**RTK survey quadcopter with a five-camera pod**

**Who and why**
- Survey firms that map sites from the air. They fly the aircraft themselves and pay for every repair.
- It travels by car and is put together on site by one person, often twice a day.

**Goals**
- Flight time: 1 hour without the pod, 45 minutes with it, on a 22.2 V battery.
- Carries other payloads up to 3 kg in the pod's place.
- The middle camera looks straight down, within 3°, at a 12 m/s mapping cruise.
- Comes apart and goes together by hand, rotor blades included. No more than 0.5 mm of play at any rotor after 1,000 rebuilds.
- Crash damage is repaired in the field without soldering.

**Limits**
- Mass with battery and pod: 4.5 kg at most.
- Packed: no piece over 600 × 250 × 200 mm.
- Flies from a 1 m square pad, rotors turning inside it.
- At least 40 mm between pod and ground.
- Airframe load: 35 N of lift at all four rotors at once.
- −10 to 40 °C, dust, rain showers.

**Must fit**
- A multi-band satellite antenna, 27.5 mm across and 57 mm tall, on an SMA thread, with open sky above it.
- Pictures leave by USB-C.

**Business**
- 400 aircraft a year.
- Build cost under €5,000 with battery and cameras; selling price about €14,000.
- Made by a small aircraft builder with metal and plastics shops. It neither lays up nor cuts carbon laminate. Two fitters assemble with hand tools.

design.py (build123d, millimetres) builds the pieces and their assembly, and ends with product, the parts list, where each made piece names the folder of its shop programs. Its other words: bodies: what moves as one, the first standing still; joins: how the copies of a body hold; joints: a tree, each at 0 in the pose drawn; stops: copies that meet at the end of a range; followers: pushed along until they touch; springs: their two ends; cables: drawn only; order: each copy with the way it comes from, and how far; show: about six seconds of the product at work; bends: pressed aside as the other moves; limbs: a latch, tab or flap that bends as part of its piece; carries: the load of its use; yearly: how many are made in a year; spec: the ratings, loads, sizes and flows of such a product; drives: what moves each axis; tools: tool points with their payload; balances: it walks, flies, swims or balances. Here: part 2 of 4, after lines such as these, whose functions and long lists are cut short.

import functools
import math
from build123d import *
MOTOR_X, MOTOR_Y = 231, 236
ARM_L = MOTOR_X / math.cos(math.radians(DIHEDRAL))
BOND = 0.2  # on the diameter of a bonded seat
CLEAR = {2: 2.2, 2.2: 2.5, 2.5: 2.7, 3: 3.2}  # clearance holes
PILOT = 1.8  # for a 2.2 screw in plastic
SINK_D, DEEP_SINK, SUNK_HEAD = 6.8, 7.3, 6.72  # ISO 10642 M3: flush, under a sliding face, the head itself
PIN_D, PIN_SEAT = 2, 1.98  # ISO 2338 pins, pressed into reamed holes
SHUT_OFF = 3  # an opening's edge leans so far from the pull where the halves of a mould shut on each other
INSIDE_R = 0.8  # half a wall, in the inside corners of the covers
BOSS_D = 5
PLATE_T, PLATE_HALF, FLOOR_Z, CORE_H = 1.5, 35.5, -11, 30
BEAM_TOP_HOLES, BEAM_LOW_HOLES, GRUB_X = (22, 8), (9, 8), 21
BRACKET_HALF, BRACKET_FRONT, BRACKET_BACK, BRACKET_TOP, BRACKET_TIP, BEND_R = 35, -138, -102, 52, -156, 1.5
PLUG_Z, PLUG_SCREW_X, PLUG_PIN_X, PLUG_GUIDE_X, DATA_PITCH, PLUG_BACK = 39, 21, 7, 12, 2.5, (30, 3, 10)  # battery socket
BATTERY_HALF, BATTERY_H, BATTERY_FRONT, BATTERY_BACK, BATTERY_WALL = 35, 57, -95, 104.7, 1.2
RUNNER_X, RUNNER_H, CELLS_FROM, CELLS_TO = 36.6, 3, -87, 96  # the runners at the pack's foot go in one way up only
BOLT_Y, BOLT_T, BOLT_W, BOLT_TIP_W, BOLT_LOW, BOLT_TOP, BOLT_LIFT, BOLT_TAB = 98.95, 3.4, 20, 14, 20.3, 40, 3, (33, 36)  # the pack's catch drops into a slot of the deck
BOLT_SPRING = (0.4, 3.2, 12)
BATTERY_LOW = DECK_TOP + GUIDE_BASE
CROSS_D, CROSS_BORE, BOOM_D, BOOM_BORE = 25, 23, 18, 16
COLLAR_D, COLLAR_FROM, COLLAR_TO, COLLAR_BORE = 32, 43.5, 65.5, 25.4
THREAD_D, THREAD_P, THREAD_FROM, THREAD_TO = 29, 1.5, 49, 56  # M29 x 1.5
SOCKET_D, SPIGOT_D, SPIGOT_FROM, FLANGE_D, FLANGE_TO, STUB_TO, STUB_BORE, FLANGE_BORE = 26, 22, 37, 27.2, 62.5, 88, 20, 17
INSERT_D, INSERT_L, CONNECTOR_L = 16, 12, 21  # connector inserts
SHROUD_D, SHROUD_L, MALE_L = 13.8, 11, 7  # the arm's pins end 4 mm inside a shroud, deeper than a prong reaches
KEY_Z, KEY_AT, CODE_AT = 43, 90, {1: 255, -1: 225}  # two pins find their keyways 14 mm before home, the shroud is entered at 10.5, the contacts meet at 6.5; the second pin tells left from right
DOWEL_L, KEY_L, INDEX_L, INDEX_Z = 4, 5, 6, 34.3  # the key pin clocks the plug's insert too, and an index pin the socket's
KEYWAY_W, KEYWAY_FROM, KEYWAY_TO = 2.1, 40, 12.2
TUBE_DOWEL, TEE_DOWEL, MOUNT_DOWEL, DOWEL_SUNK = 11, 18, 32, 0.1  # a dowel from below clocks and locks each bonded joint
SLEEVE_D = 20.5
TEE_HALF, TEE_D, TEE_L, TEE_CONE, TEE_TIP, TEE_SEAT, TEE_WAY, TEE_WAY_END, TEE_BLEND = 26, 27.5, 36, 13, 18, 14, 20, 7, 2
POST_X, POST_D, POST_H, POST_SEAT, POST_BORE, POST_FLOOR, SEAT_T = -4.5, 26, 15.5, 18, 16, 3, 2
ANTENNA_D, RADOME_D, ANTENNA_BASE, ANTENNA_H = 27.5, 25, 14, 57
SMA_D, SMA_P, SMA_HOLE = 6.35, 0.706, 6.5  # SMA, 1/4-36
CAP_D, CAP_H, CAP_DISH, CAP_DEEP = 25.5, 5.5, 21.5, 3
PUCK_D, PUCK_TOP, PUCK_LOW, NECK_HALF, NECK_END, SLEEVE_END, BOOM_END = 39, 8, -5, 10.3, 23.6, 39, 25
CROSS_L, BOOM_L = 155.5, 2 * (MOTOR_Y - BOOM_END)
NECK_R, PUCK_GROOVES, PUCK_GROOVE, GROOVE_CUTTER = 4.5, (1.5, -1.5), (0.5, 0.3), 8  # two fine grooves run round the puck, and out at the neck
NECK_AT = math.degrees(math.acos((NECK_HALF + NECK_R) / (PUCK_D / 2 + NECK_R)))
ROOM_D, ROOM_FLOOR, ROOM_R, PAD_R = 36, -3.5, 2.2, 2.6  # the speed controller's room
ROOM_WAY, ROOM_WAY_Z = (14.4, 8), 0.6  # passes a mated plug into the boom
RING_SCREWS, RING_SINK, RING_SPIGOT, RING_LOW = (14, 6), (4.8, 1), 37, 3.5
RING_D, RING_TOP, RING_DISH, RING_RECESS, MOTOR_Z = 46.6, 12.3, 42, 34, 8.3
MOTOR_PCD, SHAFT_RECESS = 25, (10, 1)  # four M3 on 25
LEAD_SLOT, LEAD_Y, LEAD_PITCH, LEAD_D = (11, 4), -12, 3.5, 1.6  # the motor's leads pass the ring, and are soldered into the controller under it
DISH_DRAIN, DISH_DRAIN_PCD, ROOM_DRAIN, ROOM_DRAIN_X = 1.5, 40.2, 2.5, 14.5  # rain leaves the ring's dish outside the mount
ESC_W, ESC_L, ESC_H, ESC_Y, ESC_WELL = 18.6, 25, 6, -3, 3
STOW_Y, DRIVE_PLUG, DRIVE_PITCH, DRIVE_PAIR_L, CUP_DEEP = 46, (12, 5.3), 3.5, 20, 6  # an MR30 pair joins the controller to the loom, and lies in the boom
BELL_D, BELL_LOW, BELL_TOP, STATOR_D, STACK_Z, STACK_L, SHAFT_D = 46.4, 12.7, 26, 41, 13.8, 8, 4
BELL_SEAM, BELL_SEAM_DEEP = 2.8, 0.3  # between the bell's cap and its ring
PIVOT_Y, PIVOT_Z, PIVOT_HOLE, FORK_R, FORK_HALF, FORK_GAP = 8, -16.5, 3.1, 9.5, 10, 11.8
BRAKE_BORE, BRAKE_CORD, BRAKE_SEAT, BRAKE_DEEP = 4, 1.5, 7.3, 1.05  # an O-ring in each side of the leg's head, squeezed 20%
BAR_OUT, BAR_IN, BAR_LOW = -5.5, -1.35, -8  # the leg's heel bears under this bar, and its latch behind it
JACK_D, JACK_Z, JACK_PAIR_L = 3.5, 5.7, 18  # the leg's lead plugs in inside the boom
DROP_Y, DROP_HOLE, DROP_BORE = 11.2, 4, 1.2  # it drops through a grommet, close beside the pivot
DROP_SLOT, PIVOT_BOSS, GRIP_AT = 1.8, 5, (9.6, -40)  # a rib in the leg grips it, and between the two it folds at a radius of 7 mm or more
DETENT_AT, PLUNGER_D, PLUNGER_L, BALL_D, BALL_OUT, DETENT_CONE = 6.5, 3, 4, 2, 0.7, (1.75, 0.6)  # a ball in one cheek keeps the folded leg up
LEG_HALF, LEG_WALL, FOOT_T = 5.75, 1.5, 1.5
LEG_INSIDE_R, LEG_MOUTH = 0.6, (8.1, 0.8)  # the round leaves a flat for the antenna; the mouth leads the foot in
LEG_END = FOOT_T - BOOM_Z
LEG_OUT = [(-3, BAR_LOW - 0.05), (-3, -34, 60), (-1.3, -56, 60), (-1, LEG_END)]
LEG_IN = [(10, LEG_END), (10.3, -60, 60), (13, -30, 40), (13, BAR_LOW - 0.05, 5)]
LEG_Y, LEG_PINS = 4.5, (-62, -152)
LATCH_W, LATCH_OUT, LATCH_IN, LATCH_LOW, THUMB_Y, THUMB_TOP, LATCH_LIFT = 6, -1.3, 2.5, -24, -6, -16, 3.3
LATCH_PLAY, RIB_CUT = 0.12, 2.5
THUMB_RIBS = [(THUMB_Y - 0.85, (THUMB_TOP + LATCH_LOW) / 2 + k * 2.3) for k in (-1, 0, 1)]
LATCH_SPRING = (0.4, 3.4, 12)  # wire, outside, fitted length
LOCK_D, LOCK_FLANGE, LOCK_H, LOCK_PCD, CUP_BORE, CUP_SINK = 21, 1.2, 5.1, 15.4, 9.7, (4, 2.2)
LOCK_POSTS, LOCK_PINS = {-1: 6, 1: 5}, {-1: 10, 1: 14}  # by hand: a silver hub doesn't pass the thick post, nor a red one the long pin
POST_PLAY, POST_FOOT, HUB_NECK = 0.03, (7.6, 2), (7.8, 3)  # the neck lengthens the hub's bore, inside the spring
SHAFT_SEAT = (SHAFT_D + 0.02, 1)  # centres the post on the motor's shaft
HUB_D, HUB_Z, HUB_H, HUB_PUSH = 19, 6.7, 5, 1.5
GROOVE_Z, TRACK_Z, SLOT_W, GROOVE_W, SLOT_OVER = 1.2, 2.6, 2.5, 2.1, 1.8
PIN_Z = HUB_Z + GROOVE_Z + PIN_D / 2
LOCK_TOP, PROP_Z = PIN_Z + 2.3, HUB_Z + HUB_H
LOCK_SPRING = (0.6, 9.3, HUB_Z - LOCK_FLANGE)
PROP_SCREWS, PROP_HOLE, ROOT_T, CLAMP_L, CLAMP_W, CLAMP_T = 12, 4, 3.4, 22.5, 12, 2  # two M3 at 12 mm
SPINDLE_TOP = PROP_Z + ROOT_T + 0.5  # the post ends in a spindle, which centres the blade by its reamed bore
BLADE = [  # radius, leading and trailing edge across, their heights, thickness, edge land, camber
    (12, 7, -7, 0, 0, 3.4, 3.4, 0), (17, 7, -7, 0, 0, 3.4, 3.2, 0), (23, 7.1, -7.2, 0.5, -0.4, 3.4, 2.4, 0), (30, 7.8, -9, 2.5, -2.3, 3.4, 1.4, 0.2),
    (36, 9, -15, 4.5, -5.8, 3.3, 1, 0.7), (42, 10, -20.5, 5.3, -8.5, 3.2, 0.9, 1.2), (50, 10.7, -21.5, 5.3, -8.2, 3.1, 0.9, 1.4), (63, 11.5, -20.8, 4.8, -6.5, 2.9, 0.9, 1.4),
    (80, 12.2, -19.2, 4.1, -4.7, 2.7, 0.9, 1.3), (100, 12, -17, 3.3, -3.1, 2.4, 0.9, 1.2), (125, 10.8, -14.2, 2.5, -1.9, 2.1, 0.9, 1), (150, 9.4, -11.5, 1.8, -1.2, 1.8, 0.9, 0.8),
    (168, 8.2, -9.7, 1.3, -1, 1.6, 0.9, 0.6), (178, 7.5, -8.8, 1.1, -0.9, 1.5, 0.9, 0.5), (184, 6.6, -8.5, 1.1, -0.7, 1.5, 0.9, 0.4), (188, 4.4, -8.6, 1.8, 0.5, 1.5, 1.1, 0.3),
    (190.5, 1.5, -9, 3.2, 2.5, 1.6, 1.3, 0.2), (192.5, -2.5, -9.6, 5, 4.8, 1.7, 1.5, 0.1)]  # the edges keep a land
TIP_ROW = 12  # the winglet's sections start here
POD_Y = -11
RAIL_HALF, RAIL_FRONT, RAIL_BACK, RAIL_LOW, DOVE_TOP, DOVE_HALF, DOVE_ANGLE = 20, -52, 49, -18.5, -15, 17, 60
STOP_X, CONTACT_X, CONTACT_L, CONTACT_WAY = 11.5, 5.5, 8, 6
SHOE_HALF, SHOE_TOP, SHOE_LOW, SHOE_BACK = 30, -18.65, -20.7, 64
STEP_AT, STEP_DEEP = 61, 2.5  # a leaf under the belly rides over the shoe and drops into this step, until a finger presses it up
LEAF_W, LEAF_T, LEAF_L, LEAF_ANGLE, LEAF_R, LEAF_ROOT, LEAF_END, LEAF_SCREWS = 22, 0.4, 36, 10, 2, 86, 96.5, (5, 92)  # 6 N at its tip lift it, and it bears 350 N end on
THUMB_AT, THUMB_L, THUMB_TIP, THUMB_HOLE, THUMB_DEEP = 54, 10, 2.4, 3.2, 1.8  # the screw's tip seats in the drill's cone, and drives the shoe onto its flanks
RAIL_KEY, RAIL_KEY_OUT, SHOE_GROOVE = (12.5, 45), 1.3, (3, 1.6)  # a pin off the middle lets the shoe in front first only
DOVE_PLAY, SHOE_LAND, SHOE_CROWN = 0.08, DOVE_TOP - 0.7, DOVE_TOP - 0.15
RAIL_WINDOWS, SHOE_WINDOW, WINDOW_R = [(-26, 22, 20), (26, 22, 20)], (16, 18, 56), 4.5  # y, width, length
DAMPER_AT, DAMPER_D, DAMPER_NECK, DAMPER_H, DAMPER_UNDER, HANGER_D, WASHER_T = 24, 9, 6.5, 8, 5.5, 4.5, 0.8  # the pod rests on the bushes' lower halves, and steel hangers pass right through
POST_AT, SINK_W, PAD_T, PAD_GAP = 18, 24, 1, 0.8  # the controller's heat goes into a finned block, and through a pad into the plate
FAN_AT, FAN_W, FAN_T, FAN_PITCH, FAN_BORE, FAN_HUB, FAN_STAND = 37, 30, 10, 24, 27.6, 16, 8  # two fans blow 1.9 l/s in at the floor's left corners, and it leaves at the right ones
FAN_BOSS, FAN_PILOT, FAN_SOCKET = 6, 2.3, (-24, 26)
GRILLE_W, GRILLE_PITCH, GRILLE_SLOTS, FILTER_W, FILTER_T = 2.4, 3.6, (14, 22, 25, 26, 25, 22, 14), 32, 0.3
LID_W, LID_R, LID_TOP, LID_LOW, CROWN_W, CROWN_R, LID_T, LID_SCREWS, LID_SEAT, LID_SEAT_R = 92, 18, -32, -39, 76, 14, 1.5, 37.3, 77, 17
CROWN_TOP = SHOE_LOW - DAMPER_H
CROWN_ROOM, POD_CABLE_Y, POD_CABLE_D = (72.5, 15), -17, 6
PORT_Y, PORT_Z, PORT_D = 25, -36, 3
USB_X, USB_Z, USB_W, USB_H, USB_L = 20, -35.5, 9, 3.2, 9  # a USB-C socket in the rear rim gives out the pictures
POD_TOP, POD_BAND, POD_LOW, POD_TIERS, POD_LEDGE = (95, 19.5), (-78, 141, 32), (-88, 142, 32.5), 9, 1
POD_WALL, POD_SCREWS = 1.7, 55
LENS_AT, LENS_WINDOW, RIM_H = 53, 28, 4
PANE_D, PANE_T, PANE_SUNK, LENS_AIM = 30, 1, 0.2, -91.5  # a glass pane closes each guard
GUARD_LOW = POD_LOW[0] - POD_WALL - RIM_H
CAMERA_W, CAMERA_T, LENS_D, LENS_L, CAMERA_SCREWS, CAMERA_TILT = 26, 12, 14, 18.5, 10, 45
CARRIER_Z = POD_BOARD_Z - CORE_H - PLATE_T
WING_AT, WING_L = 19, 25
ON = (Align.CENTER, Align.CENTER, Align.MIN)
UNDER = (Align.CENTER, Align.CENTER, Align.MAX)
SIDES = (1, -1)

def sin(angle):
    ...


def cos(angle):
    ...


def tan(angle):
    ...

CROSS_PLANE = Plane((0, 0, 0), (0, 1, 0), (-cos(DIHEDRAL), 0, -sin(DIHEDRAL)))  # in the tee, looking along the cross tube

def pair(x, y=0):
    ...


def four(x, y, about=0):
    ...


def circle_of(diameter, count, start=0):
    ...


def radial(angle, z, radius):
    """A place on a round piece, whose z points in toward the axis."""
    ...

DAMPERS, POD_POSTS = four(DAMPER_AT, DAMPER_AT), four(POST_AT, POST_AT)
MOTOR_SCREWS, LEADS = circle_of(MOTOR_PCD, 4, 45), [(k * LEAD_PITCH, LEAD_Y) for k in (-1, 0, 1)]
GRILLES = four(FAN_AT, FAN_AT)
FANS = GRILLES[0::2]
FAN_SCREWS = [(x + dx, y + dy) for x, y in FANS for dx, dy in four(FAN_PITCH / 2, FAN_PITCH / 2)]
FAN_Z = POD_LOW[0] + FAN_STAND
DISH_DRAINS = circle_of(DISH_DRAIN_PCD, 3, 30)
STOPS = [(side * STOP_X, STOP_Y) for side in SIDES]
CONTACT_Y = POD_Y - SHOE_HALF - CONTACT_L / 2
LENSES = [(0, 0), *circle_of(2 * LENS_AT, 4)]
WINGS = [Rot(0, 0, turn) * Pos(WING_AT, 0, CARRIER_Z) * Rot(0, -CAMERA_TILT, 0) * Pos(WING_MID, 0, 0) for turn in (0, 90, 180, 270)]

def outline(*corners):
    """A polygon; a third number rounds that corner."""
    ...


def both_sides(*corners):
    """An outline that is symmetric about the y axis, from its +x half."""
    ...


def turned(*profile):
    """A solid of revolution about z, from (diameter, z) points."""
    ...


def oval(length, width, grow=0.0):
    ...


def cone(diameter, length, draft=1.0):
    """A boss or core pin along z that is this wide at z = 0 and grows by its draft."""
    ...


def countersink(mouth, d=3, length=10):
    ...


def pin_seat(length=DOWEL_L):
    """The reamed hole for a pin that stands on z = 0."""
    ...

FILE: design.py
def collar_profile():
    free, relief = THREAD_D + 0.3, FLANGE_TO - 3.15
    return [(COLLAR_D - 0.6, COLLAR_FROM), (COLLAR_D, COLLAR_FROM + 0.3), (COLLAR_D, COLLAR_TO - 1), (COLLAR_D - 2, COLLAR_TO), (COLLAR_BORE, COLLAR_TO), (COLLAR_BORE, FLANGE_TO), (free, FLANGE_TO), (free, relief),
            (THREAD_D, relief), (THREAD_D, THREAD_FROM), (free, THREAD_FROM), (free, COLLAR_FROM + 1.2), (free + 1, COLLAR_FROM)]


def make_arm_collar():
    return turned(*collar_profile())


def tee_cross():
    return CROSS_PLANE * turned((0, 0), (TEE_TIP, 0), (TEE_D, TEE_CONE), (TEE_D, TEE_L), (0, TEE_L))


@functools.cache
def tee_outside():
    cross = tee_cross()
    with BuildPart() as tee:
        Cylinder(SLEEVE_D / 2, 2 * TEE_HALF, rotation=(90, 0, 0))
        add(cross)
        with Locations((POST_X, 0, 0)):
            Cylinder(POST_D / 2, POST_H, align=ON)
        fillet(tee.edges().filter_by(lambda e: e.geom_type not in (GeomType.LINE, GeomType.CIRCLE)), TEE_BLEND)
    return tee.part


def under_sleeve(y):
    return Pos(0, y, DOWEL_SUNK - SLEEVE_D / 2)


TEE_DOWELS = [Location(CROSS_PLANE) * radial(90, ARM_L - FLANGE_TO - CROSS_L + TUBE_DOWEL, TEE_D / 2 - DOWEL_SUNK), under_sleeve(TEE_DOWEL)]


def make_tee():
    bore, way = CROSS_D + BOND, BOOM_D + BOND
    seat = Plane.XZ * turned((0, -TEE_HALF), (way + 0.6, -TEE_HALF), (way, 0.3 - TEE_HALF), (way, TEE_HALF - 0.3), (way + 0.6, TEE_HALF), (0, TEE_HALF))
    socket = CROSS_PLANE * turned((0, TEE_WAY_END), (TEE_WAY, TEE_WAY_END), (TEE_WAY, TEE_SEAT), (bore, TEE_SEAT), (bore, TEE_L - 0.3), (bore + 0.6, TEE_L), (0, TEE_L))
    with BuildPart() as tee:
        add(tee_outside())
        add(seat, mode=Mode.SUBTRACT)
        add(socket, mode=Mode.SUBTRACT)
        with Locations(*TEE_DOWELS):
            add(pin_seat(), mode=Mode.SUBTRACT)
        with Locations((POST_X, 0, POST_H)):
            Cylinder(POST_SEAT / 2, SEAT_T, align=UNDER, mode=Mode.SUBTRACT)
            Cylinder(POST_BORE / 2, POST_H - POST_FLOOR, align=UNDER, mode=Mode.SUBTRACT)  # way for the antenna's coax
    return tee.part


def seat_profile():
    return [(0, 0), (POST_SEAT - 0.7, 0), (POST_SEAT - 0.1, 0.3), (POST_SEAT - 0.1, SEAT_T), (0, SEAT_T)]


def make_antenna_seat():
    with BuildPart() as seat:
        add(turned(*seat_profile()))
        Cylinder(SMA_HOLE / 2, SEAT_T, align=ON, mode=Mode.SUBTRACT)  # for an SMA bulkhead jack
    return seat.part


def cap_profile():
    top = SEAT_T + CAP_H
    return [(0, 0.2), (POST_SEAT - 0.7, 0.2), (POST_SEAT - 0.1, 0.5), (POST_SEAT - 0.1, SEAT_T), (CAP_D, SEAT_T), (CAP_D, top - 0.5), (CAP_D - 1, top), (CAP_DISH, top), (CAP_DISH, top - CAP_DEEP), (0, top - CAP_DEEP)]


def make_tee_cap():
    return turned(*cap_profile())


def mount_plan():
    with BuildSketch() as plan:
        Circle(PUCK_D / 2)
        Rectangle(2 * NECK_HALF, SLEEVE_END, align=(Align.CENTER, Align.MIN))
        fillet(plan.vertices().filter_by_position(Axis.Y, 10, NECK_END), NECK_R)
    return plan.sketch


def puck_groove():
    with BuildSketch() as groove:
        SlotArc(Edge.make_circle(PUCK_D / 2 - PUCK_GROOVE[1] + GROOVE_CUTTER / 2, start_angle=180 - NECK_AT, end_angle=360 + NECK_AT), GROOVE_CUTTER)
    return groove.sketch


def room_way():
    return Plane.XZ.offset(-BOOM_END) * Pos(0, ROOM_WAY_Z) * oval(*ROOM_WAY)


def lead_slot():
    return Pos(0, LEAD_Y) * oval(*LEAD_SLOT)


def room_plan():
    with BuildSketch() as plan:
        Circle(ROOM_D / 2)
        for x, y in four(*RING_SCREWS):
            SlotCenterPoint((2 * x, 2 * y), (x, y), 2 * PAD_R, mode=Mode.SUBTRACT)
        offset(amount=-ROOM_R)
        offset(amount=ROOM_R)  # rounds the corners for the cutter
    return plan.sketch


def fork_plan():
    """The clevis seen from below, with the bar across its outer end."""
    return both_sides((FORK_HALF, BAR_OUT, 3), (FORK_HALF, PIVOT_Y + FORK_R))


def fork_gap():
    return both_sides((FORK_GAP / 2, BAR_IN, 3.1), (FORK_GAP / 2, NECK_END))


def fork_side():
    with BuildSketch() as side:
        with Locations((PIVOT_Y, PIVOT_Z)):
            Circle(FORK_R)
            Rectangle(2 * FORK_R, PUCK_LOW - PIVOT_Z, align=(Align.CENTER, Align.MIN))
        add(outline((BAR_OUT, PUCK_LOW), (BAR_OUT, BAR_LOW), (PIVOT_Y, BAR_LOW), (PIVOT_Y, PUCK_LOW)))
    return side.sketch


PLUNGER = Pos(FORK_HALF, PIVOT_Y, PIVOT_Z - DETENT_AT) * Rot(0, -90, 0)


def make_motor_mount():
    bore = BOOM_D + BOND
    along = Plane((0, 0, 0), (1, 0, 0), (0, 1, 0))
    sleeve, seat = along * turned((0, NECK_END), (SLEEVE_D, NECK_END), (SLEEVE_D, SLEEVE_END), (0, SLEEVE_END)), along * turned((0, BOOM_END), (bore, BOOM_END), (bore, SLEEVE_END - 0.3), (bore + 0.6, SLEEVE_END), (0, SLEEVE_END))
    with BuildPart() as fork:
        extrude(Plane.YZ * fork_side(), FORK_HALF, both=True)
        extrude(fork_plan(), -30, mode=Mode.INTERSECT)
        extrude(fork_gap(), -30, mode=Mode.SUBTRACT)
        with Locations((0, 0, BAR_LOW)):
            Box(FORK_GAP, 60, 30, align=UNDER, mode=Mode.SUBTRACT)
    with BuildPart() as mount:
        extrude(Plane.XY.offset(PUCK_LOW) * mount_plan(), PUCK_TOP - PUCK_LOW)
        split(bisect_by=along.offset(NECK_END), keep=Keep.BOTTOM)
        add([sleeve, fork.part])
        add(seat, mode=Mode.SUBTRACT)
        extrude(Plane.XY.offset(ROOM_FLOOR) * room_plan(), PUCK_TOP - ROOM_FLOOR, mode=Mode.SUBTRACT)
        with Locations((0, 0, RING_LOW)):
            Cylinder(RING_SPIGOT / 2, PUCK_TOP, align=ON, mode=Mode.SUBTRACT)
        extrude(room_way(), BOOM_END / 2, mode=Mode.SUBTRACT)
        for z in PUCK_GROOVES:
            extrude(Plane.XY.offset(z) * puck_groove(), PUCK_GROOVE[0] / 2, both=True, mode=Mode.SUBTRACT)
        with Locations(*[(x, y, PUCK_LOW) for x, y in four(*RING_SCREWS)]):
            Cylinder(CLEAR[2.5] / 2, 12, align=ON, mode=Mode.SUBTRACT)
            Cylinder(RING_SINK[0] / 2, RING_SINK[1], align=ON, mode=Mode.SUBTRACT)
        with Locations((0, DROP_Y, PUCK_LOW)):
            Cylinder(DROP_HOLE / 2, 3, align=ON, mode=Mode.SUBTRACT)
        with Locations((ROOM_DRAIN_X, 0, PUCK_LOW)):
            Cylinder(ROOM_DRAIN / 2, 3, align=ON, mode=Mode.SUBTRACT)
        with Locations(under_sleeve(MOUNT_DOWEL)):
            add(pin_seat(), mode=Mode.SUBTRACT)
        with Locations(PLUNGER):
            Cylinder(PLUNGER_D / 2 - 0.01, FORK_HALF, align=ON, mode=Mode.SUBTRACT)
        with Locations(Plane.YZ), Locations((PIVOT_Y, PIVOT_Z)):
            Cylinder(1.5, FORK_HALF, align=ON, mode=Mode.SUBTRACT)
            Cylinder(PIVOT_HOLE / 2, FORK_HALF, align=UNDER, mode=Mode.SUBTRACT)
    return mount.part


def ring_profile():
    spigot, under, (recess, deep) = RING_SPIGOT - 0.06, PUCK_TOP + 0.1, SHAFT_RECESS
    return [(0, RING_LOW), (spigot - 0.8, RING_LOW), (spigot, RING_LOW + 0.4), (spigot, under), (PUCK_D + 2, under), (RING_D, under + 1.5), (RING_D, RING_TOP - 0.3), (RING_D - 0.6, RING_TOP),
            (RING_DISH, RING_TOP), (RING_DISH, MOTOR_Z + 2), (RING_RECESS, MOTOR_Z + 2), (RING_RECESS, MOTOR_Z), (recess, MOTOR_Z), (recess, MOTOR_Z - deep), (0, MOTOR_Z - deep)]


def make_motor_ring():
    with BuildPart() as ring:
        add(turned(*ring_profile()))
        with Locations(*[(x, y, RING_LOW) for x, y in MOTOR_SCREWS]):
            Cylinder(CLEAR[3] / 2, 5, align=ON, mode=Mode.SUBTRACT)
            Cylinder(3, MOTOR_Z - RING_LOW - 3, align=ON, mode=Mode.SUBTRACT)
        with Locations(*[(x, y, RING_LOW) for x, y in four(*RING_SCREWS)]):
            Cylinder(1.25, 5, align=ON, mode=Mode.SUBTRACT)
        extrude(Plane.XY.offset(RING_LOW) * lead_slot(), MOTOR_Z - RING_LOW, mode=Mode.SUBTRACT)  # takes the seal of the motor's leads
        with Locations(*[(x, y, PUCK_TOP) for x, y in DISH_DRAINS]):
            Cylinder(DISH_DRAIN / 2, 3, align=ON, mode=Mode.SUBTRACT)
    return ring.part


# ---- Leg

def leg_outside(side):
    mouth, deep = DETENT_CONE
    dimple = turned((0, 0), (mouth, 0), (mouth - 2 * deep, -deep), (0, -deep))
    with BuildPart() as outside:
        extrude(Plane.YZ * outline(*LEG_OUT, *LEG_IN), LEG_HALF, taper=1)
        fillet(outside.faces().sort_by(Axis.X)[-1].edges().filter_by(lambda e: LEG_END + 1 < e.center().Z < BAR_LOW - 4), 1.6)
        with Locations(Plane.YZ), Locations((PIVOT_Y, PIVOT_Z)):
            add(cone(PIVOT_HOLE, LEG_HALF, 0.6), mode=Mode.SUBTRACT)
            with Locations((0, 0, LEG_HALF - BRAKE_DEEP)):
                add(cone(BRAKE_SEAT, BRAKE_DEEP, 2), mode=Mode.SUBTRACT)
            if side > 0:
                with Locations((0, -DETENT_AT, LEG_HALF), (-DETENT_AT, 0, LEG_HALF)):
                    add(dimple, mode=Mode.SUBTRACT)  # take the plunger's ball, down and folded
    return outside.part


def leg_openings():
    """The latch's track and the mouth for the foot, which widen toward the seam"""
    seat, out, back, stop = LATCH_LOW - LATCH_SPRING[2], LATCH_OUT - LATCH_PLAY, LATCH_IN + LATCH_PLAY, LATCH_LOW - LATCH_LIFT
    way, deep = LATCH_W / 2 + 0.15, LEG_HALF - LEG_WALL
    track = outline((out, 0), (out, THUMB_TOP + 1.4), (THUMB_Y, THUMB_TOP + 1.4), (THUMB_Y, stop), (out, stop), (out, seat), (back, seat), (back, 0))
    with BuildPart() as openings:
        extrude(Plane.YZ.offset(way) * track, -way, taper=-SHUT_OFF)
        with BuildSketch(Plane.YZ.offset(deep)):
            with Locations((LEG_Y, LEG_END + LEG_MOUTH[1])):
                Rectangle(LEG_MOUTH[0], 5, align=(Align.CENTER, Align.MAX))
        extrude(amount=-deep, taper=-SHUT_OFF)
    return openings.part


def leg_half(side):
    under_seat, web = LATCH_LOW - LATCH_SPRING[2] - LEG_WALL, LATCH_IN + 0.15 + LEG_WALL
    hollow = outline((web, PIVOT_Z - 5), (web, under_seat), (-1.2, under_seat), (0.2, -56), (0.5, LEG_END - 1), (8.5, LEG_END - 1), (8.8, -60), (11.5, -30), (11.5, PIVOT_Z - 5))
    head = outline((web, PIVOT_Z + 3.2), (11.4, PIVOT_Z + 3.2), (11.4, BAR_LOW - LEG_WALL, 3.4), (web, BAR_LOW - LEG_WALL))
    boss = cone(4, LEG_HALF - 1, 1)
    with BuildPart() as room:
        extrude(Plane.YZ * hollow, LEG_HALF - LEG_WALL, taper=1)
        fillet(room.faces().sort_by(Axis.X)[-1].edges(), LEG_INSIDE_R)
    with BuildPart() as half:
        add(leg_outside(side))
        add(room.part, mode=Mode.SUBTRACT)
        extrude(Plane.YZ * head, LEG_HALF - LEG_WALL - BRAKE_DEEP, taper=1, mode=Mode.SUBTRACT)
        add(leg_openings(), mode=Mode.SUBTRACT)
        with BuildSketch(Plane.YZ):
            add(outline((web, PIVOT_Z - 8), (15, PIVOT_Z - 8), (15, 0), (PIVOT_Y, 0), (PIVOT_Y, PIVOT_Z), (web, PIVOT_Z)))  # the lead swings in this slot as the leg folds
            with Locations((PIVOT_Y, PIVOT_Z)):
                Circle(PIVOT_BOSS / 2, mode=Mode.SUBTRACT)
        extrude(amount=DROP_SLOT / 2, mode=Mode.SUBTRACT)
        with BuildSketch(Plane.YZ):
            with Locations(GRIP_AT):
                Rectangle(3.6, 1.2)
        extrude(amount=LEG_HALF - 1, taper=-1)
        with Locations((0, *GRIP_AT)):
            Cylinder(DROP_BORE / 2 - 0.05, 2, mode=Mode.SUBTRACT)
        with Locations(Plane.YZ), Locations(*[(LEG_Y, z) for z in LEG_PINS]):
            add(boss)
            if side > 0:
                Cylinder(0.85, 2, align=UNDER)  # pins locate the halves
            else:
                Cylinder(0.9, 2.5, align=ON, mode=Mode.SUBTRACT)
        if side < 0:
            mirror(about=Plane.YZ, mode=Mode.REPLACE)
    return half.part


def make_leg_pin_half():
    return leg_half(1)


def make_leg_hole_half():
    return leg_half(-1)


def latch_side():
    top = PUCK_LOW - 0.02
    return outline((LATCH_OUT, top), (LATCH_IN - 1.8, top), (LATCH_IN, top - 1.8), (LATCH_IN, LATCH_LOW), (THUMB_Y, LATCH_LOW), (THUMB_Y, THUMB_TOP), (LATCH_OUT, THUMB_TOP, 1.4))


def make_leg_latch():
    with BuildPart() as latch:
        with BuildSketch(Plane.YZ):
            add(latch_side())
            with Locations(*THUMB_RIBS):
                Circle(RIB_CUT / 2, mode=Mode.SUBTRACT)
        extrude(amount=LATCH_W / 2, both=True)
    return latch.part


def make_foot():
    with BuildPart() as foot:
        with BuildSketch():
            RectangleRounded(2 * LEG_HALF, 11, 2)
        extrude(amount=FOOT_T)
        chamfer(foot.edges().group_by(Axis.Z)[0], 0.5)
        with BuildSketch(Plane.XY.offset(FOOT_T)):
            RectangleRounded(2 * (LEG_HALF - LEG_WALL) + 0.2, 8.1, 1.5)
        extrude(amount=6, taper=1)
        with Locations((0, 0, FOOT_T + 1)):
            add(cone(4.4, 6, 2), mode=Mode.SUBTRACT)
    return foot.part


def spring(wire, outer, length):
    return turned((outer - 2 * wire, 0), (outer, 0), (outer, length), (outer - 2 * wire, length))


def make_latch_spring():
    return spring(*LATCH_SPRING)


# ---- Rotor

def make_lock_spring():
    return spring(*LOCK_SPRING)


def post_profile(hand):
    post, spindle, (foot, high) = LOCK_POSTS[hand] - POST_PLAY, PROP_HOLE - POST_PLAY, POST_FOOT
    return [(0, 0), (LOCK_D, 0), (LOCK_D, LOCK_FLANGE), (foot, LOCK_FLANGE), (foot, high), (post, high), (post, LOCK_TOP - 0.6),
            (spindle, LOCK_TOP), (spindle, SPINDLE_TOP - 0.5), (spindle - 1, SPINDLE_TOP), (0, SPINDLE_TOP)]


def lock_post(hand):
    with BuildPart() as post:
        add(turned(*post_profile(hand)))
        Cylinder(SHAFT_SEAT[0] / 2, SHAFT_SEAT[1], align=ON, mode=Mode.SUBTRACT)
        with Locations(*circle_of(LOCK_PCD, 4, 45)):
            Cylinder(CLEAR[2] / 2, LOCK_FLANGE, align=ON, mode=Mode.SUBTRACT)
        with Locations((0, 0, PIN_Z)):
            Cylinder(PIN_SEAT / 2, LOCK_D, rotation=(0, 90, 0), mode=Mode.SUBTRACT)
    return post.part


def make_lock_post():
    return lock_post(-1)


def make_slim_lock_post():
    return lock_post(1)


def cup_profile():
    return [(CUP_BORE, LOCK_FLANGE), (LOCK_D, LOCK_FLANGE), (LOCK_D, LOCK_H - 0.4), (LOCK_D - 0.8, LOCK_H), (CUP_BORE, LOCK_H)]


def make_spring_cup():
    with BuildPart() as cup:
        add(turned(*cup_profile()))
        with Locations(*[(x, y, LOCK_H) for x, y in circle_of(LOCK_PCD, 4, 45)]):
            CounterBoreHole(CLEAR[2] / 2, CUP_SINK[0] / 2, CUP_SINK[1])
    return cup.part

def hub_profile(hand):
    bore, (neck, long) = LOCK_POSTS[hand], HUB_NECK
    return [(bore, -long), (neck - 0.6, -long), (neck, 0.3 - long), (neck, 0), (HUB_D - 1, 0), (HUB_D, 0.5), (HUB_D, HUB_H - 0.3), (HUB_D - 0.6, HUB_H), (bore, HUB_H)]


def hub_slot(hand, angle, width):
    with BuildSketch() as slot:
        SlotOverall(LOCK_PINS[hand] + SLOT_OVER, width, hand * angle)
    return slot.sketch


def hub_track(hand):
    """What the cross pin sweeps in its quarter turn from the slot to the groove."""
    reach = (LOCK_PINS[hand] + SLOT_OVER) / 2
    with BuildSketch() as track:
        Circle(reach)
        corner = GROOVE_W / 2 / sin(45)
        add([outline((side * corner, 0), (side * (corner + 10), 10), (side * (corner + 10), -10)) for side in SIDES], mode=Mode.SUBTRACT)
        fillet(track.vertices().filter_by(lambda v: abs(v.Y) > 1), 0.8)
    return track.sketch


def prop_hub(hand):
    with BuildPart() as hub:
        add(turned(*hub_profile(hand)))
        extrude(hub_slot(hand, 45, SLOT_W), HUB_H, both=True, mode=Mode.SUBTRACT)  # the pin enters here
        extrude(Plane.XY.offset(TRACK_Z) * hub_track(hand), HUB_H, mode=Mode.SUBTRACT)
        extrude(Plane.XY.offset(GROOVE_Z) * hub_slot(hand, 135, GROOVE_W), HUB_H, mode=Mode.SUBTRACT)  # thrust and the spring seat the pin here
        with GridLocations(PROP_SCREWS, 0, 2, 1):
            Cylinder(1.5, HUB_H, align=ON, mode=Mode.SUBTRACT)
    return hub.part


def make_red_hub():
    return prop_hub(-1)


def make_silver_hub():
    return prop_hub(1)


def make_hub_plate():
    with BuildPart() as plate:
        with BuildSketch():
            RectangleRounded(CLAMP_L, CLAMP_W, 5)
            Circle(PROP_HOLE / 2 + 0.2, mode=Mode.SUBTRACT)
            with GridLocations(PROP_SCREWS, 0, 2, 1):
                Circle(CLEAR[3] / 2, mode=Mode.SUBTRACT)
        extrude(amount=CLAMP_T)
    return plate.part


def blade_line(row, hand, face):
    """Points from the leading to the trailing edge: face 1 is the upper side, -1 the lower, 0 the mean line."""
    r, lead, trail, high, low, thick, land, camber = row
    fullness = {0: 0, 0.08: 0.55, 0.2: 0.92, 0.35: 1, 0.55: 0.8, 0.78: 0.42, 1: 0}
    return [Vector(r, hand * (lead + (trail - lead) * s), high + (low - high) * s + 4 * camber * s * (1 - s) + face * (land + (thick - land) * f) / 2) for s, f in fullness.items()], list(fullness)


def blade_section(row, hand):
    (upper, steps), (lower, _) = blade_line(row, hand, 1), blade_line(row, hand, -1)
    return Face(Wire([Edge.make_spline(upper, parameters=steps), Edge.make_line(upper[-1], lower[-1]), Edge.make_spline(lower, parameters=steps), Edge.make_line(lower[0], upper[0])]))


def propeller(hand, drilled=True):
    sections = [blade_section(row, hand) for row in BLADE]
    with BuildPart() as blade:
        loft(sections[:TIP_ROW + 1])
        loft(sections[TIP_ROW:])
    with BuildPart() as prop:
        Box(2 * BLADE[0][0], 2 * BLADE[0][1], ROOT_T)
        with PolarLocations(0, 2):
            add(blade.part)
        with Locations((0, 0, -ROOT_T / 2)):
            Cylinder(max(LOCK_POSTS.values()) / 2 + 0.3, 1.4, align=ON, mode=Mode.SUBTRACT)  # room for the post as the hub is pushed down
        with GridLocations(PROP_SCREWS, 0, 2, 1):
            Cylinder(CLEAR[3] / 2, ROOT_T, mode=Mode.SUBTRACT)
        if drilled:
            Cylinder(PROP_HOLE / 2, ROOT_T, mode=Mode.SUBTRACT)
    return prop.part


def make_clockwise_propeller():
    return propeller(-1)


def make_anticlockwise_propeller():
    return propeller(1)


# ---- Payload slide and pod

def dovetail(play):
    """Across the slide; play makes the shoe of the rail's groove."""
    half = DOVE_HALF - play / sin(DOVE_ANGLE)
    at = lambda z: (half - (DOVE_TOP - z) / tan(DOVE_ANGLE), z)
    if not play:
        return both_sides(at(RAIL_LOW - 1), at(DOVE_TOP))
    return both_sides(at(SHOE_TOP), at(SHOE_LAND), (at(SHOE_LAND)[0], SHOE_CROWN))


def rail_plan():
    return both_sides((RAIL_HALF, RAIL_FRONT, 1), (RAIL_HALF, RAIL_BACK, 1))


def make_payload_rail():
    sink = countersink(SINK_D)
    seat = turned((0, 0), (THUMB_HOLE, 0), (THUMB_HOLE, THUMB_DEEP), (0, THUMB_DEEP + 0.3 * THUMB_HOLE))
    with BuildPart() as rail:
        extrude(Plane.XY.offset(RAIL_LOW) * rail_plan(), FLOOR_Z - RAIL_LOW)
        extrude(Plane.XZ * dovetail(0), 60, both=True, mode=Mode.SUBTRACT)
        with BuildSketch():
            for y, width, length in RAIL_WINDOWS:
                with Locations((0, y)):
                    RectangleRounded(width, length, WINDOW_R)
            with Locations(*STOPS):
                Circle(CLEAR[3] / 2)
            with Locations(RAIL_KEY):
                Circle(PIN_SEAT / 2)
            with Locations((0, CONTACT_Y)):
                Circle(CONTACT_WAY / 2)
                with GridLocations(2 * CONTACT_X, 0, 2, 1):
                    Circle(1)
        extrude(amount=RAIL_LOW, mode=Mode.SUBTRACT)
        with Locations(*[Pos(x, y, DOVE_TOP) * Rot(180, 0, 0) for x, y in four(*BEAM_LOW_HOLES)]):
            add(sink, mode=Mode.SUBTRACT)
        with Locations((0, POD_Y + THUMB_AT, DOVE_TOP)):
            add(seat, mode=Mode.SUBTRACT)
    return rail.part


def shoe_plan():
    return both_sides((SHOE_HALF, -SHOE_HALF, 5), (SHOE_HALF, SHOE_HALF, 5), (DOVE_HALF + 1, SHOE_HALF, 4.5), (DOVE_HALF + 1, SHOE_BACK, 1))


def make_payload_shoe():
    with BuildPart() as shoe:
        extrude(Plane.XY.offset(SHOE_LOW) * shoe_plan(), SHOE_TOP - SHOE_LOW)
        extrude(Plane.XZ.offset(SHOE_HALF) * dovetail(DOVE_PLAY), -SHOE_HALF - SHOE_BACK)
        with Locations((RAIL_KEY[0], 0, SHOE_CROWN)):
            Box(SHOE_GROOVE[0], 2 * SHOE_BACK, SHOE_GROOVE[1], align=UNDER, mode=Mode.SUBTRACT)
        with Locations((0, STEP_AT, SHOE_CROWN)):
            Box(2 * SHOE_HALF, SHOE_BACK - STEP_AT, STEP_DEEP, align=(Align.CENTER, Align.MIN, Align.MAX), mode=Mode.SUBTRACT)
        with BuildSketch():
            with Locations((0, SHOE_WINDOW[0])):
                RectangleRounded(*SHOE_WINDOW[1:], WINDOW_R)
            with Locations(*DAMPERS):
                Circle(CLEAR[3] / 2)
            with Locations((0, THUMB_AT)):
                Circle(1.5)
            with Locations(*[(side * CONTACT_X, CONTACT_L / 2 - SHOE_HALF) for side in SIDES]):
                Circle(1)
        extrude(amount=SHOE_LOW, mode=Mode.SUBTRACT)
    return shoe.part


def make_pod_catch():
    tip = (LEAF_ROOT - LEAF_L * cos(LEAF_ANGLE), FLOOR_Z - LEAF_L * sin(LEAF_ANGLE))
    side = outline((LEAF_END, FLOOR_Z), (LEAF_ROOT, FLOOR_Z, LEAF_R + LEAF_T), tip, (tip[0] + LEAF_T * sin(LEAF_ANGLE), tip[1] - LEAF_T * cos(LEAF_ANGLE)),
                   (LEAF_ROOT + LEAF_T * tan(LEAF_ANGLE / 2), FLOOR_Z - LEAF_T, LEAF_R), (LEAF_END, FLOOR_Z - LEAF_T))
    with BuildPart() as leaf:
        extrude(Plane.YZ * side, LEAF_W / 2, both=True)
        with Locations(*[(x, y, FLOOR_Z) for x, y in pair(*LEAF_SCREWS)]):
            Cylinder(CLEAR[3] / 2, LEAF_T, align=UNDER, mode=Mode.SUBTRACT)
    return leaf.part


def square(size, radius):
    with BuildSketch() as sketch:
        RectangleRounded(size, size, radius)
    return sketch.sketch


def usb_slot():
    with BuildSketch(Plane.XZ.offset(-LID_W / 2)) as slot:
        with Locations((USB_X, USB_Z)):
            SlotOverall(USB_W + BOND, USB_H + BOND)
    return slot.sketch


def make_payload_plate():
    with BuildPart() as plate:
        extrude(Plane.XY.offset(LID_LOW) * square(LID_W, LID_R), LID_TOP - LID_LOW)
        chamfer(plate.edges().group_by(Axis.Z)[-1], 1)
        extrude(Plane.XY.offset(LID_TOP) * square(CROWN_W, CROWN_R), CROWN_TOP - LID_TOP)
        chamfer(plate.edges().group_by(Axis.Z)[-1], 0.6)
        extrude(Plane.XY.offset(LID_LOW) * square(LID_SEAT, LID_SEAT_R), LID_TOP - LID_T - LID_LOW, mode=Mode.SUBTRACT)
        extrude(Plane.XY.offset(LID_LOW) * square(*CROWN_ROOM), CROWN_TOP - LID_T - LID_LOW, mode=Mode.SUBTRACT)
        with BuildSketch():
            with Locations(*DAMPERS):
                Circle(DAMPER_NECK / 2)
            with Locations(*POD_POSTS):
                Circle(CLEAR[3] / 2)
            with Locations(*four(LID_SCREWS, LID_SCREWS)):
                Circle(CLEAR[2.2] / 2)
            with Locations((0, POD_CABLE_Y)):
                Circle(POD_CABLE_D / 2)
        extrude(amount=LID_LOW, mode=Mode.SUBTRACT)
        with Locations(Plane.YZ.offset(LID_W / 2)), Locations((PORT_Y, PORT_Z)):
            Cylinder(PORT_D / 2, 10, align=UNDER, mode=Mode.SUBTRACT)  # the pod breathes here
        extrude(usb_slot(), USB_L, mode=Mode.SUBTRACT)
    return plate.part


def pod_outside():
    band, size, radius = POD_BAND
    rows = []
    for k in range(POD_TIERS):
        z, s, r = (a + (b - a) * k / POD_TIERS for a, b in zip((LID_LOW, *POD_TOP), POD_BAND))
        rows += [(z, s, r), (z - 0.3, s + 2 * POD_LEDGE, r + POD_LEDGE / 2)]
    with BuildPart() as outside:
        loft([Plane.XY.offset(z) * square(s, r) for z, s, r in [*rows, POD_BAND, POD_LOW]], ruled=True)
        extrude(Plane.XY.offset(LID_LOW) * square(LID_SEAT - 0.3, LID_SEAT_R), 1.5)  # locates in the plate
        with Locations(*[(x, y, LID_LOW - 7) for x, y in four(LID_SCREWS, LID_SCREWS)]):
            add(cone(PILOT, 7, 0.5), mode=Mode.SUBTRACT)
    return outside.part


def make_pod_shell():
    under = LID_LOW - POD_WALL
    rows = [(under, POD_TOP[0] - 1, POD_TOP[1] - 1), (POD_BAND[0] - 0.5, POD_BAND[1] - 2 * POD_WALL, POD_BAND[2] - POD_WALL), (POD_LOW[0], POD_LOW[1] - 2 * POD_WALL, POD_LOW[2] - POD_WALL)]
    top_boss, low_boss, low_hole = cone(BOSS_D, 8, 1), cone(BOSS_D, 25, 1), cone(PILOT, 7.5, -0.5)
    with BuildPart() as room:
        loft([Plane.XY.offset(z) * square(s, r) for z, s, r in rows], ruled=True)
        fillet(room.edges().group_by(Axis.Z)[-1], INSIDE_R)
        with Locations(*[(x, y, LID_LOW - 8.5) for x, y in four(LID_SCREWS, LID_SCREWS)]):
            add(top_boss, mode=Mode.SUBTRACT)
        with Locations(*[(x, y, POD_LOW[0]) for x, y in four(POD_SCREWS, POD_SCREWS)]):
            add(low_boss, mode=Mode.SUBTRACT)
            add(low_hole)
        extrude(Plane.XY.offset(under) * square(LID_SEAT - 3.3, LID_SEAT_R - 1.5), 4, taper=1)
    with BuildPart() as shell:
        add(pod_outside())
        add(room.part, mode=Mode.SUBTRACT)
    return shell.part


def make_pod_floor():
    low, size, radius = POD_LOW
    lip = size - 2 * POD_WALL - 0.6
    with BuildPart() as floor:
        extrude(Plane.XY.offset(low) * square(size - 1, radius - 0.5), -POD_WALL, taper=3)
        extrude(Plane.XY.offset(low) * square(lip, radius - POD_WALL), 1.5)
        extrude(Plane.XY.offset(low) * square(lip - 2.4, radius - POD_WALL - 1.2), 1.5, mode=Mode.SUBTRACT)
        with Locations(*[(x, y, GUARD_LOW) for x, y in LENSES]):
            add(cone(PANE_D + 2.6, RIM_H, 3))  # guards round the lenses
            add(cone(LENS_WINDOW, RIM_H + POD_WALL, -1), mode=Mode.SUBTRACT)
            add(cone(PANE_D + 0.3, PANE_T + PANE_SUNK, -2), mode=Mode.SUBTRACT)
        with Locations(*[(x, y, low) for x, y in four(POD_SCREWS, POD_SCREWS)]):
            Cylinder(CLEAR[2.2] / 2, POD_WALL, align=UNDER, mode=Mode.SUBTRACT)
        with Locations(*[(x, y, FAN_Z) for x, y in FAN_SCREWS]):
            add(cone(FAN_BOSS, -FAN_STAND))
        with Locations(*[(x, y, FAN_Z) for x, y in FANS]):
            add(cone(FAN_W, -FAN_STAND))  # a collar, so that each fan draws outside air only
        inside = floor.faces().filter_by_position(Axis.Z, low - 0.1, low + 0.1).sort_by(SortBy.AREA)[-1]
        fillet([edge for x, y in FANS for edge in inside.inner_wires().sort_by_distance((x, y, low))[0].edges()], INSIDE_R)
        with Locations(*[(x, y, FAN_Z) for x, y in FANS]):
            add(cone(FAN_BORE, -FAN_STAND, -1), mode=Mode.SUBTRACT)
        with Locations(*[(x, y, FAN_Z) for x, y in FAN_SCREWS]):
            add(cone(FAN_PILOT, 1 - FAN_STAND, -0.5), mode=Mode.SUBTRACT)
        with BuildSketch(Plane.XY.offset(low)):
            for k, length in enumerate(GRILLE_SLOTS, -(len(GRILLE_SLOTS) // 2)):
                with Locations(*[(x, y + k * GRILLE_PITCH) for x, y in GRILLES]):
                    SlotOverall(length, GRILLE_W)
        extrude(amount=-POD_WALL, mode=Mode.SUBTRACT)
    return floor.part


WING_SETBACK = (BEND_R + PLATE_T) * tan(CAMERA_TILT / 2)
NADIR_SCREWS = [(side * CAMERA_SCREWS, side * CAMERA_SCREWS) for side in SIDES]


def carrier_middle():
    """The flat part: four arms to the spacers, with a relief beside each wing."""
    bend, edge, tip = WING_AT - WING_SETBACK, CAMERA_W / 2, POST_AT + 4.5
    quarter = [(bend, -edge), (bend, edge), (bend - 0.5, edge), (bend - 0.5, edge + 1.5), (tip, edge + 1.5), (tip, tip, 4), (edge + 1.5, tip), (edge + 1.5, bend - 0.5), (edge, bend - 0.5)]
    with BuildSketch() as middle:
        add(outline(*[(x * c - y * s, x * s + y * c, *r) for c, s in ((1, 0), (0, 1), (-1, 0), (0, -1)) for x, y, *r in quarter]))
        Circle(LENS_D / 2 + 0.5, mode=Mode.SUBTRACT)
        with Locations(*POD_POSTS):
            Circle(CLEAR[3] / 2, mode=Mode.SUBTRACT)
        with Locations(*NADIR_SCREWS):
            Circle(CLEAR[2] / 2, mode=Mode.SUBTRACT)
    return middle.sketch


def wing_holes():
    with BuildSketch() as holes:
        Circle(5)
        with GridLocations(0, 2 * CAMERA_SCREWS - 2, 1, 2):
            Circle(CLEAR[2] / 2)
    return holes.sketch


def make_camera_carrier():
    tip = (WING_AT + WING_L * cos(CAMERA_TILT), CARRIER_Z + WING_L * sin(CAMERA_TILT))
    side = outline((CAMERA_W / 2 + 2, CARRIER_Z), (WING_AT, CARRIER_Z, BEND_R + PLATE_T), tip, (tip[0] - PLATE_T * sin(CAMERA_TILT), tip[1] + PLATE_T * cos(CAMERA_TILT)),
                   (WING_AT - PLATE_T * tan(CAMERA_TILT / 2), CARRIER_Z + PLATE_T, BEND_R), (CAMERA_W / 2 + 2, CARRIER_Z + PLATE_T))
    with BuildPart() as wing:
        extrude(Plane.XZ * side, CAMERA_W / 2, both=True)
        extrude(WINGS[0] * wing_holes(), PLATE_T + 1, both=True, mode=Mode.SUBTRACT)
    with BuildPart() as carrier:
        extrude(Plane.XY.offset(CARRIER_Z) * carrier_middle(), PLATE_T)
        with PolarLocations(0, 4):
            add(wing.part)
    return carrier.part


# ---- Bought units

def make_motor_base():
    low = MOTOR_Z
    with BuildPart() as base:
        add(turned((9, low), (RING_RECESS - 0.1, low), (RING_RECESS - 0.1, low + 3.3), (12, low + 3.3), (12, STACK_Z + STACK_L), (9, STACK_Z + STACK_L)))
        with Locations(*[(x, y, low) for x, y in MOTOR_SCREWS]):
            Cylinder(1.5, 3.3, align=ON, mode=Mode.SUBTRACT)
        with Locations((0, 0, low)), PolarLocations(11.5, 4):
            Cylinder(4.5, 3.3, align=ON, mode=Mode.SUBTRACT)
    return base.part


def make_motor_stator():  # 18 teeth
    with BuildPart() as stator:
        with BuildSketch(Plane.XY.offset(STACK_Z)):
            Circle(STATOR_D / 2)
            Circle(STATOR_D / 2 - 1, mode=Mode.SUBTRACT)
            with PolarLocations(STATOR_D / 2, 18, 10):
                Rectangle(4, 1.5, mode=Mode.SUBTRACT)
            with PolarLocations(15.3, 18):
                Rectangle(9.4, 2)
            Circle(11.5)
            Circle(6, mode=Mode.SUBTRACT)
        extrude(amount=STACK_L)
    return stator.part


def make_motor_windings():
    with BuildPart() as coil:
        with BuildSketch(Plane.YZ.offset(12.2)):
            with Locations((0, STACK_Z + STACK_L / 2)):
                RectangleRounded(4, STACK_L + 3, 1.4)
                Rectangle(2, STACK_L, mode=Mode.SUBTRACT)
        extrude(amount=7)
    with BuildPart() as windings:
        with PolarLocations(0, 18):
            add(coil.part)
        add(turned((23.4, STACK_Z - 1.4), (26, STACK_Z - 1.4), (26, STACK_Z - 0.2), (23.4, STACK_Z - 0.2)))  # the turns that link the coils
    return windings.part


def make_motor_bearing():  # 684ZZ, 4 x 9 x 4
    return turned((SHAFT_D + 0.06, 0), (5.4, 0), (5.4, 0.3), (7.8, 0.3), (7.8, 0), (9, 0), (9, 4), (7.8, 4), (7.8, 3.7), (5.4, 3.7), (5.4, 4), (SHAFT_D + 0.06, 4))


def make_motor_bell():
    low, inside = BELL_LOW - BELL_TOP, BELL_D - 2
    seam = [(BELL_D, BELL_SEAM_DEEP - BELL_SEAM), (BELL_D - 2 * BELL_SEAM_DEEP, -BELL_SEAM), (BELL_D, -BELL_SEAM_DEEP - BELL_SEAM)]
    with BuildPart() as bell:
        add(turned((SHAFT_D, 0), (BELL_D, 0, 1.2), *seam, (BELL_D, low), (inside, low), (inside, -1.5), (19, -1.5), (19, -3.7), (SHAFT_D, -3.7)))
        with Locations(*circle_of(LOCK_PCD, 4, 45)):
            Cylinder(1, 3.7, align=UNDER, mode=Mode.SUBTRACT)
    return bell.part


def make_motor_magnets():  # 24 poles
    low, inside = STACK_Z - BELL_TOP, BELL_D - 2
    with BuildPart() as magnets:
        add(turned((STATOR_D + 0.5, low), (inside, low), (inside, low + STACK_L), (STATOR_D + 0.5, low + STACK_L)))
        with Locations((0, 0, low)), PolarLocations(STATOR_D / 2, 24):
            Box(2.8, 0.8, STACK_L, align=ON, mode=Mode.SUBTRACT)
    return magnets.part


def make_motor_shaft():  # with its spacer and clip
    clip, top = MOTOR_Z + 1.4 - BELL_TOP, STACK_Z + STACK_L + 0.05 - BELL_TOP
    return turned((0, clip - 1.2), (SHAFT_D, clip - 1.2), (SHAFT_D, clip - 0.6), (7, clip - 0.6), (7, clip), (SHAFT_D, clip), (SHAFT_D, top), (5.4, top), (5.4, -3.7), (SHAFT_D, -3.7), (SHAFT_D, 0.8), (0, 0.8))


def make_speed_controller():  # potted, under its adhesive thermal pad
    with BuildPart() as esc:
        Box(17, 17, 0.5, align=UNDER)
        with BuildSketch(Plane.XY.offset(-0.5)):
            with Locations((0, ESC_Y)):
                RectangleRounded(ESC_W, ESC_L, 2)
        extrude(amount=0.5 - ESC_H)
        fillet(esc.edges().group_by(Axis.Z)[0], 0.8)
        extrude(Plane.XY.offset(-ESC_H) * lead_slot(), ESC_WELL, mode=Mode.SUBTRACT)  # a well under three solder eyes, filled with silicone afterwards
        with Locations(*LEADS):
            Cylinder(LEAD_D / 2 + 0.05, ESC_H, align=UNDER, mode=Mode.SUBTRACT)
    return esc.part


def make_lead_sleeve():
    with BuildPart() as seal:
        extrude(Pos(0, LEAD_Y) * oval(*LEAD_SLOT, 0.5), MOTOR_Z - RING_LOW)
        with Locations(*LEADS):
            Cylinder(LEAD_D / 2, MOTOR_Z - RING_LOW, align=ON, mode=Mode.SUBTRACT)
    return seal.part


def drive_nose(grow):
    """One corner is cut off, so that the pair mates one way round only."""
    x, y = (size / 2 - 0.8 + grow for size in DRIVE_PLUG)
    return outline((-x, -y, y - 0.1), (x - 1, -y), (x, 1 - y), (x, y, 0.5), (-x, y, y - 0.1))


def make_drive_plug():
    with BuildPart() as plug:
        extrude(oval(*DRIVE_PLUG), 12)
        extrude(Plane.XY.offset(7) * drive_nose(0), 5, mode=Mode.SUBTRACT)
        with Locations((0, 0, 7)), GridLocations(DRIVE_PITCH, 0, 3, 1):
            Cylinder(1, 4.5, align=ON)
    return plug.part


def make_drive_socket():
    with BuildPart() as socket:
        extrude(Plane.XY.offset(12) * oval(*DRIVE_PLUG), DRIVE_PAIR_L - 12)
        extrude(Plane.XY.offset(7) * drive_nose(-0.05), 5)
        with Locations((0, 0, 7)), GridLocations(DRIVE_PITCH, 0, 3, 1):
            Cylinder(1, 5, align=ON, mode=Mode.SUBTRACT)
    return socket.part


def make_cross_tube():
    with BuildPart() as tube:
        add(turned((CROSS_BORE, 0), (CROSS_D, 0), (CROSS_D, CROSS_L), (CROSS_BORE, CROSS_L)))
        with Locations(*[radial(0, z, CROSS_D / 2) for z in (TUBE_DOWEL, CROSS_L - TUBE_DOWEL)]):
            Cylinder(PIN_D / 2, DOWEL_L, mode=Mode.SUBTRACT)
    return tube.part


def make_boom():
    with BuildPart() as boom:
        with BuildSketch(Plane.XZ):
            Circle(BOOM_D / 2)
            Circle(BOOM_BORE / 2, mode=Mode.SUBTRACT)
        extrude(amount=BOOM_L / 2, both=True)
        with BuildSketch(Plane.YZ):
            SlotOverall(18, 10)  # wire window inside the tee
        extrude(amount=-BOOM_D, mode=Mode.SUBTRACT)
        with Locations(*[(0, y, -BOOM_D / 2) for y in (MOUNT_DOWEL - MOTOR_Y, TEE_DOWEL, MOTOR_Y - MOUNT_DOWEL)]):
            Cylinder(PIN_D / 2, DOWEL_L, mode=Mode.SUBTRACT)
    return boom.part


CONTACTS = [(0, 4, 3), (0, -4, 3), (4.5, 1.8, 2), (4.5, -1.8, 2), *[(-4.5 + dx, y, 0.8) for dx in (-0.9, 0.9) for y in (-1.8, 0, 1.8)]]  # power, coax, signals


def insert_face():
    with BuildSketch() as face:
        Circle(INSERT_D / 2)
        with PolarLocations(INSERT_D / 2, 1, KEY_AT):
            Rectangle(2.4, KEYWAY_W, mode=Mode.SUBTRACT)
    return face.sketch


def make_arm_receptacle():  # its nose enters the shroud, and a cone leads each pin in
    nose = SHROUD_D - 0.3
    with BuildPart() as insert:
        extrude(insert_face(), -INSERT_L)
        add(turned((0, 0), (nose, 0), (nose, SHROUD_L - 0.4), (nose - 0.4, SHROUD_L), (0, SHROUD_L)))
        for x, y, d in CONTACTS:
            with Locations((x, y, SHROUD_L)):
                add(turned((0, 0), (d + 0.8, 0), (d + 0.2, -0.5), (d + 0.2, -MALE_L - 0.5), (0, -MALE_L - 0.5)), mode=Mode.SUBTRACT)
    return insert.part


def make_arm_connector():
    with BuildPart() as insert:
        extrude(insert_face(), CONNECTOR_L)
        add(turned((0, 0), (SHROUD_D + 0.8, 0), (SHROUD_D, 0.4), (SHROUD_D, SHROUD_L), (0, SHROUD_L)), mode=Mode.SUBTRACT)
        for x, y, d in CONTACTS:
            with Locations((x, y, SHROUD_L)):
                add(turned((0, 0), (d, 0), (d, 0.3 - MALE_L), (d - 0.4, -MALE_L), (0, -MALE_L)))
    return insert.part


def make_antenna():
    return turned((0, 10), (SMA_D, 10), (SMA_D, 3), (11, 3), (11, 0), (ANTENNA_D - 1.5, 0), (ANTENNA_D, 1), (ANTENNA_D, ANTENNA_BASE - 1), (RADOME_D, ANTENNA_BASE), (RADOME_D, ANTENNA_H, 1.5), (0, ANTENNA_H))


def make_antenna_jack():
    with BuildPart() as jack:
        Cylinder(SMA_D / 2, 11, align=ON)
        with BuildSketch():
            RegularPolygon(4, 6, major_radius=False)
        extrude(amount=-1.2)
        Cylinder(2.5, 3.6, align=UNDER)
    return jack.part


def leg_strip(length):  # an antenna or a compass, with its lead's end
    with BuildPart() as strip:
        Box(0.8, 6.5, length)
        with Locations((-0.9, 0, length / 2 - 4)):
            Box(1, 3, 3)
    return strip.part


def make_leg_plug():
    return turned((0, 0), (2, 0), (JACK_D, 2), (JACK_D, 8), (2.4, 8), (2.4, 12), (0, 12))


def make_leg_jack():
    return turned((2.4, 8), (JACK_D, 8), (JACK_D, JACK_PAIR_L - 2), (2, JACK_PAIR_L), (0, JACK_PAIR_L), (0, 12), (2.4, 12))


def make_leg_grommet():
    low, flange = PUCK_LOW - ROOM_FLOOR, DROP_HOLE + 1.5
    return turned((DROP_BORE, 0.8), (flange, 0.8), (flange, 0), (DROP_HOLE, 0), (DROP_HOLE, low), (flange, low), (flange, low - 0.8), (DROP_BORE, low - 0.8))


def make_plunger_body():
    bore, floor = BALL_D + 0.1, PLUNGER_L - BALL_D
    return turned((0, 0), (PLUNGER_D, 0), (PLUNGER_D, PLUNGER_L - 0.2), (PLUNGER_D - 0.4, PLUNGER_L), (1.91, PLUNGER_L), (bore, PLUNGER_L - 0.3), (bore, floor), (0, floor))


def make_plunger_ball():
    with BuildPart() as ball:
        Sphere(BALL_D / 2)
    return ball.part


def battery_section(wall=0.0):
    low, top, half = BATTERY_LOW + wall, BATTERY_LOW + BATTERY_H - wall, BATTERY_HALF - wall
    foot, edge = ([(half, low)], 2.3) if wall else ([(RUNNER_X, low), (RUNNER_X, low + RUNNER_H), (half, low + RUNNER_H)], 3)
    return both_sides(*foot, (half, top - edge), (half - edge, top))


def battery_bolt(play=0.0, lift=0.0):
    """The catch seen from behind; play and lift make its channel."""
    shoulder = BATTERY_LOW + BATTERY_WALL
    return both_sides((BOLT_TIP_W / 2 + play, BOLT_LOW), (BOLT_TIP_W / 2 + play, shoulder), (BOLT_W / 2 + play, shoulder), (BOLT_W / 2 + play, BOLT_TOP + lift))


def make_battery_case():
    front, back, low, top = BATTERY_FRONT, BATTERY_BACK, BATTERY_LOW, BATTERY_LOW + BATTERY_H
    grip_floor = CELLS_TO + BATTERY_WALL
    guide_pin = Plane.XZ * turned((0, 0), (3, 0), (3, 8), (1.4, 9.5), (0, 9.5))
    with BuildPart() as case:
        extrude(Plane.XZ.offset(-front) * battery_section(), front - back)
        extrude(both_sides((RUNNER_X - 3, front), (RUNNER_X, front + 7.5), (RUNNER_X, back)), top, mode=Mode.INTERSECT)  # the nose finds the guides from the side,
        extrude(Plane.YZ * outline((front, low + 2), (front + 6, low), (back, low), (back, top), (front + 6, top), (front, top - 2)), RUNNER_X, both=True, mode=Mode.INTERSECT)  # from below
        for side in SIDES:
            extrude(Plane.YZ.offset(side * BATTERY_HALF) * outline((front, low + 1), (front + 14, low + RUNNER_H), (front, low + RUNNER_H)), side * RUNNER_H, mode=Mode.SUBTRACT)  # and from above
        extrude(Plane.XZ.offset(-CELLS_FROM) * battery_section(BATTERY_WALL), CELLS_FROM - CELLS_TO, mode=Mode.SUBTRACT)
        extrude(Plane.XZ.offset(-CELLS_FROM) * both_sides((29, PLUG_Z + 10), (29, top - 3.5)), CELLS_FROM - front - BATTERY_WALL, mode=Mode.SUBTRACT)  # room for its board
        with Locations((0, front, PLUG_Z)):
            with GridLocations(2 * PLUG_PIN_X, 0, 2, 1):
                Box(1.4, 17, 9, mode=Mode.SUBTRACT)  # sprung contacts take the socket's blades
            with GridLocations(DATA_PITCH, 0, 3, 1):
                Box(0.8, 12, 5, mode=Mode.SUBTRACT)
            with GridLocations(2 * PLUG_GUIDE_X, 0, 2, 1):
                add(guide_pin)  # lead the blades, and keep the pack's side loads off them
        extrude(Plane.XZ.offset(-BOLT_Y) * battery_bolt(0.15, BOLT_LIFT), BOLT_T / 2 + 0.1, both=True, mode=Mode.SUBTRACT)
        extrude(Plane.XZ.offset(-back) * both_sides((9, low + 2.5), (9, BOLT_TAB[1] + BOLT_LIFT + 0.3)), back - BOLT_Y, mode=Mode.SUBTRACT)  # room for a thumb under the catch's tab
        with Locations((0, BOLT_Y, BOLT_TOP)):
            Cylinder(BOLT_SPRING[1] / 2 + 0.15, BOLT_SPRING[2], align=ON, mode=Mode.SUBTRACT)
        with BuildSketch(Plane.XY.offset(54)):
            add(outline((4, grip_floor), (30, grip_floor), (30, back), (8, back)))  # an undercut bar, to pinch and pull
            mirror(about=Plane.YZ)
        extrude(amount=22, mode=Mode.SUBTRACT)
        with BuildSketch(Plane.XZ.offset(-back)):
            with Locations((22, PLUG_Z)):
                Circle(5.5)  # round the pack's switch
                Circle(4.5, mode=Mode.SUBTRACT)
        extrude(amount=0.8, mode=Mode.SUBTRACT)
    return case.part


def make_battery_catch():
    front, back = BOLT_Y - BOLT_T / 2, BOLT_Y + BOLT_T / 2
    with BuildPart() as catch:
        extrude(Plane.XZ.offset(-BOLT_Y) * battery_bolt(), BOLT_T / 2, both=True)
        extrude(Plane.YZ * outline((front, BOLT_LOW), (front + 2.6, BOLT_LOW), (front, BOLT_LOW + 2.6)), BOLT_W, both=True, mode=Mode.SUBTRACT)  # rides over the deck's edge
        extrude(Plane.XZ.offset(-back) * both_sides(*[(BOLT_TIP_W / 2, z) for z in BOLT_TAB]), back - BATTERY_BACK)
    return catch.part
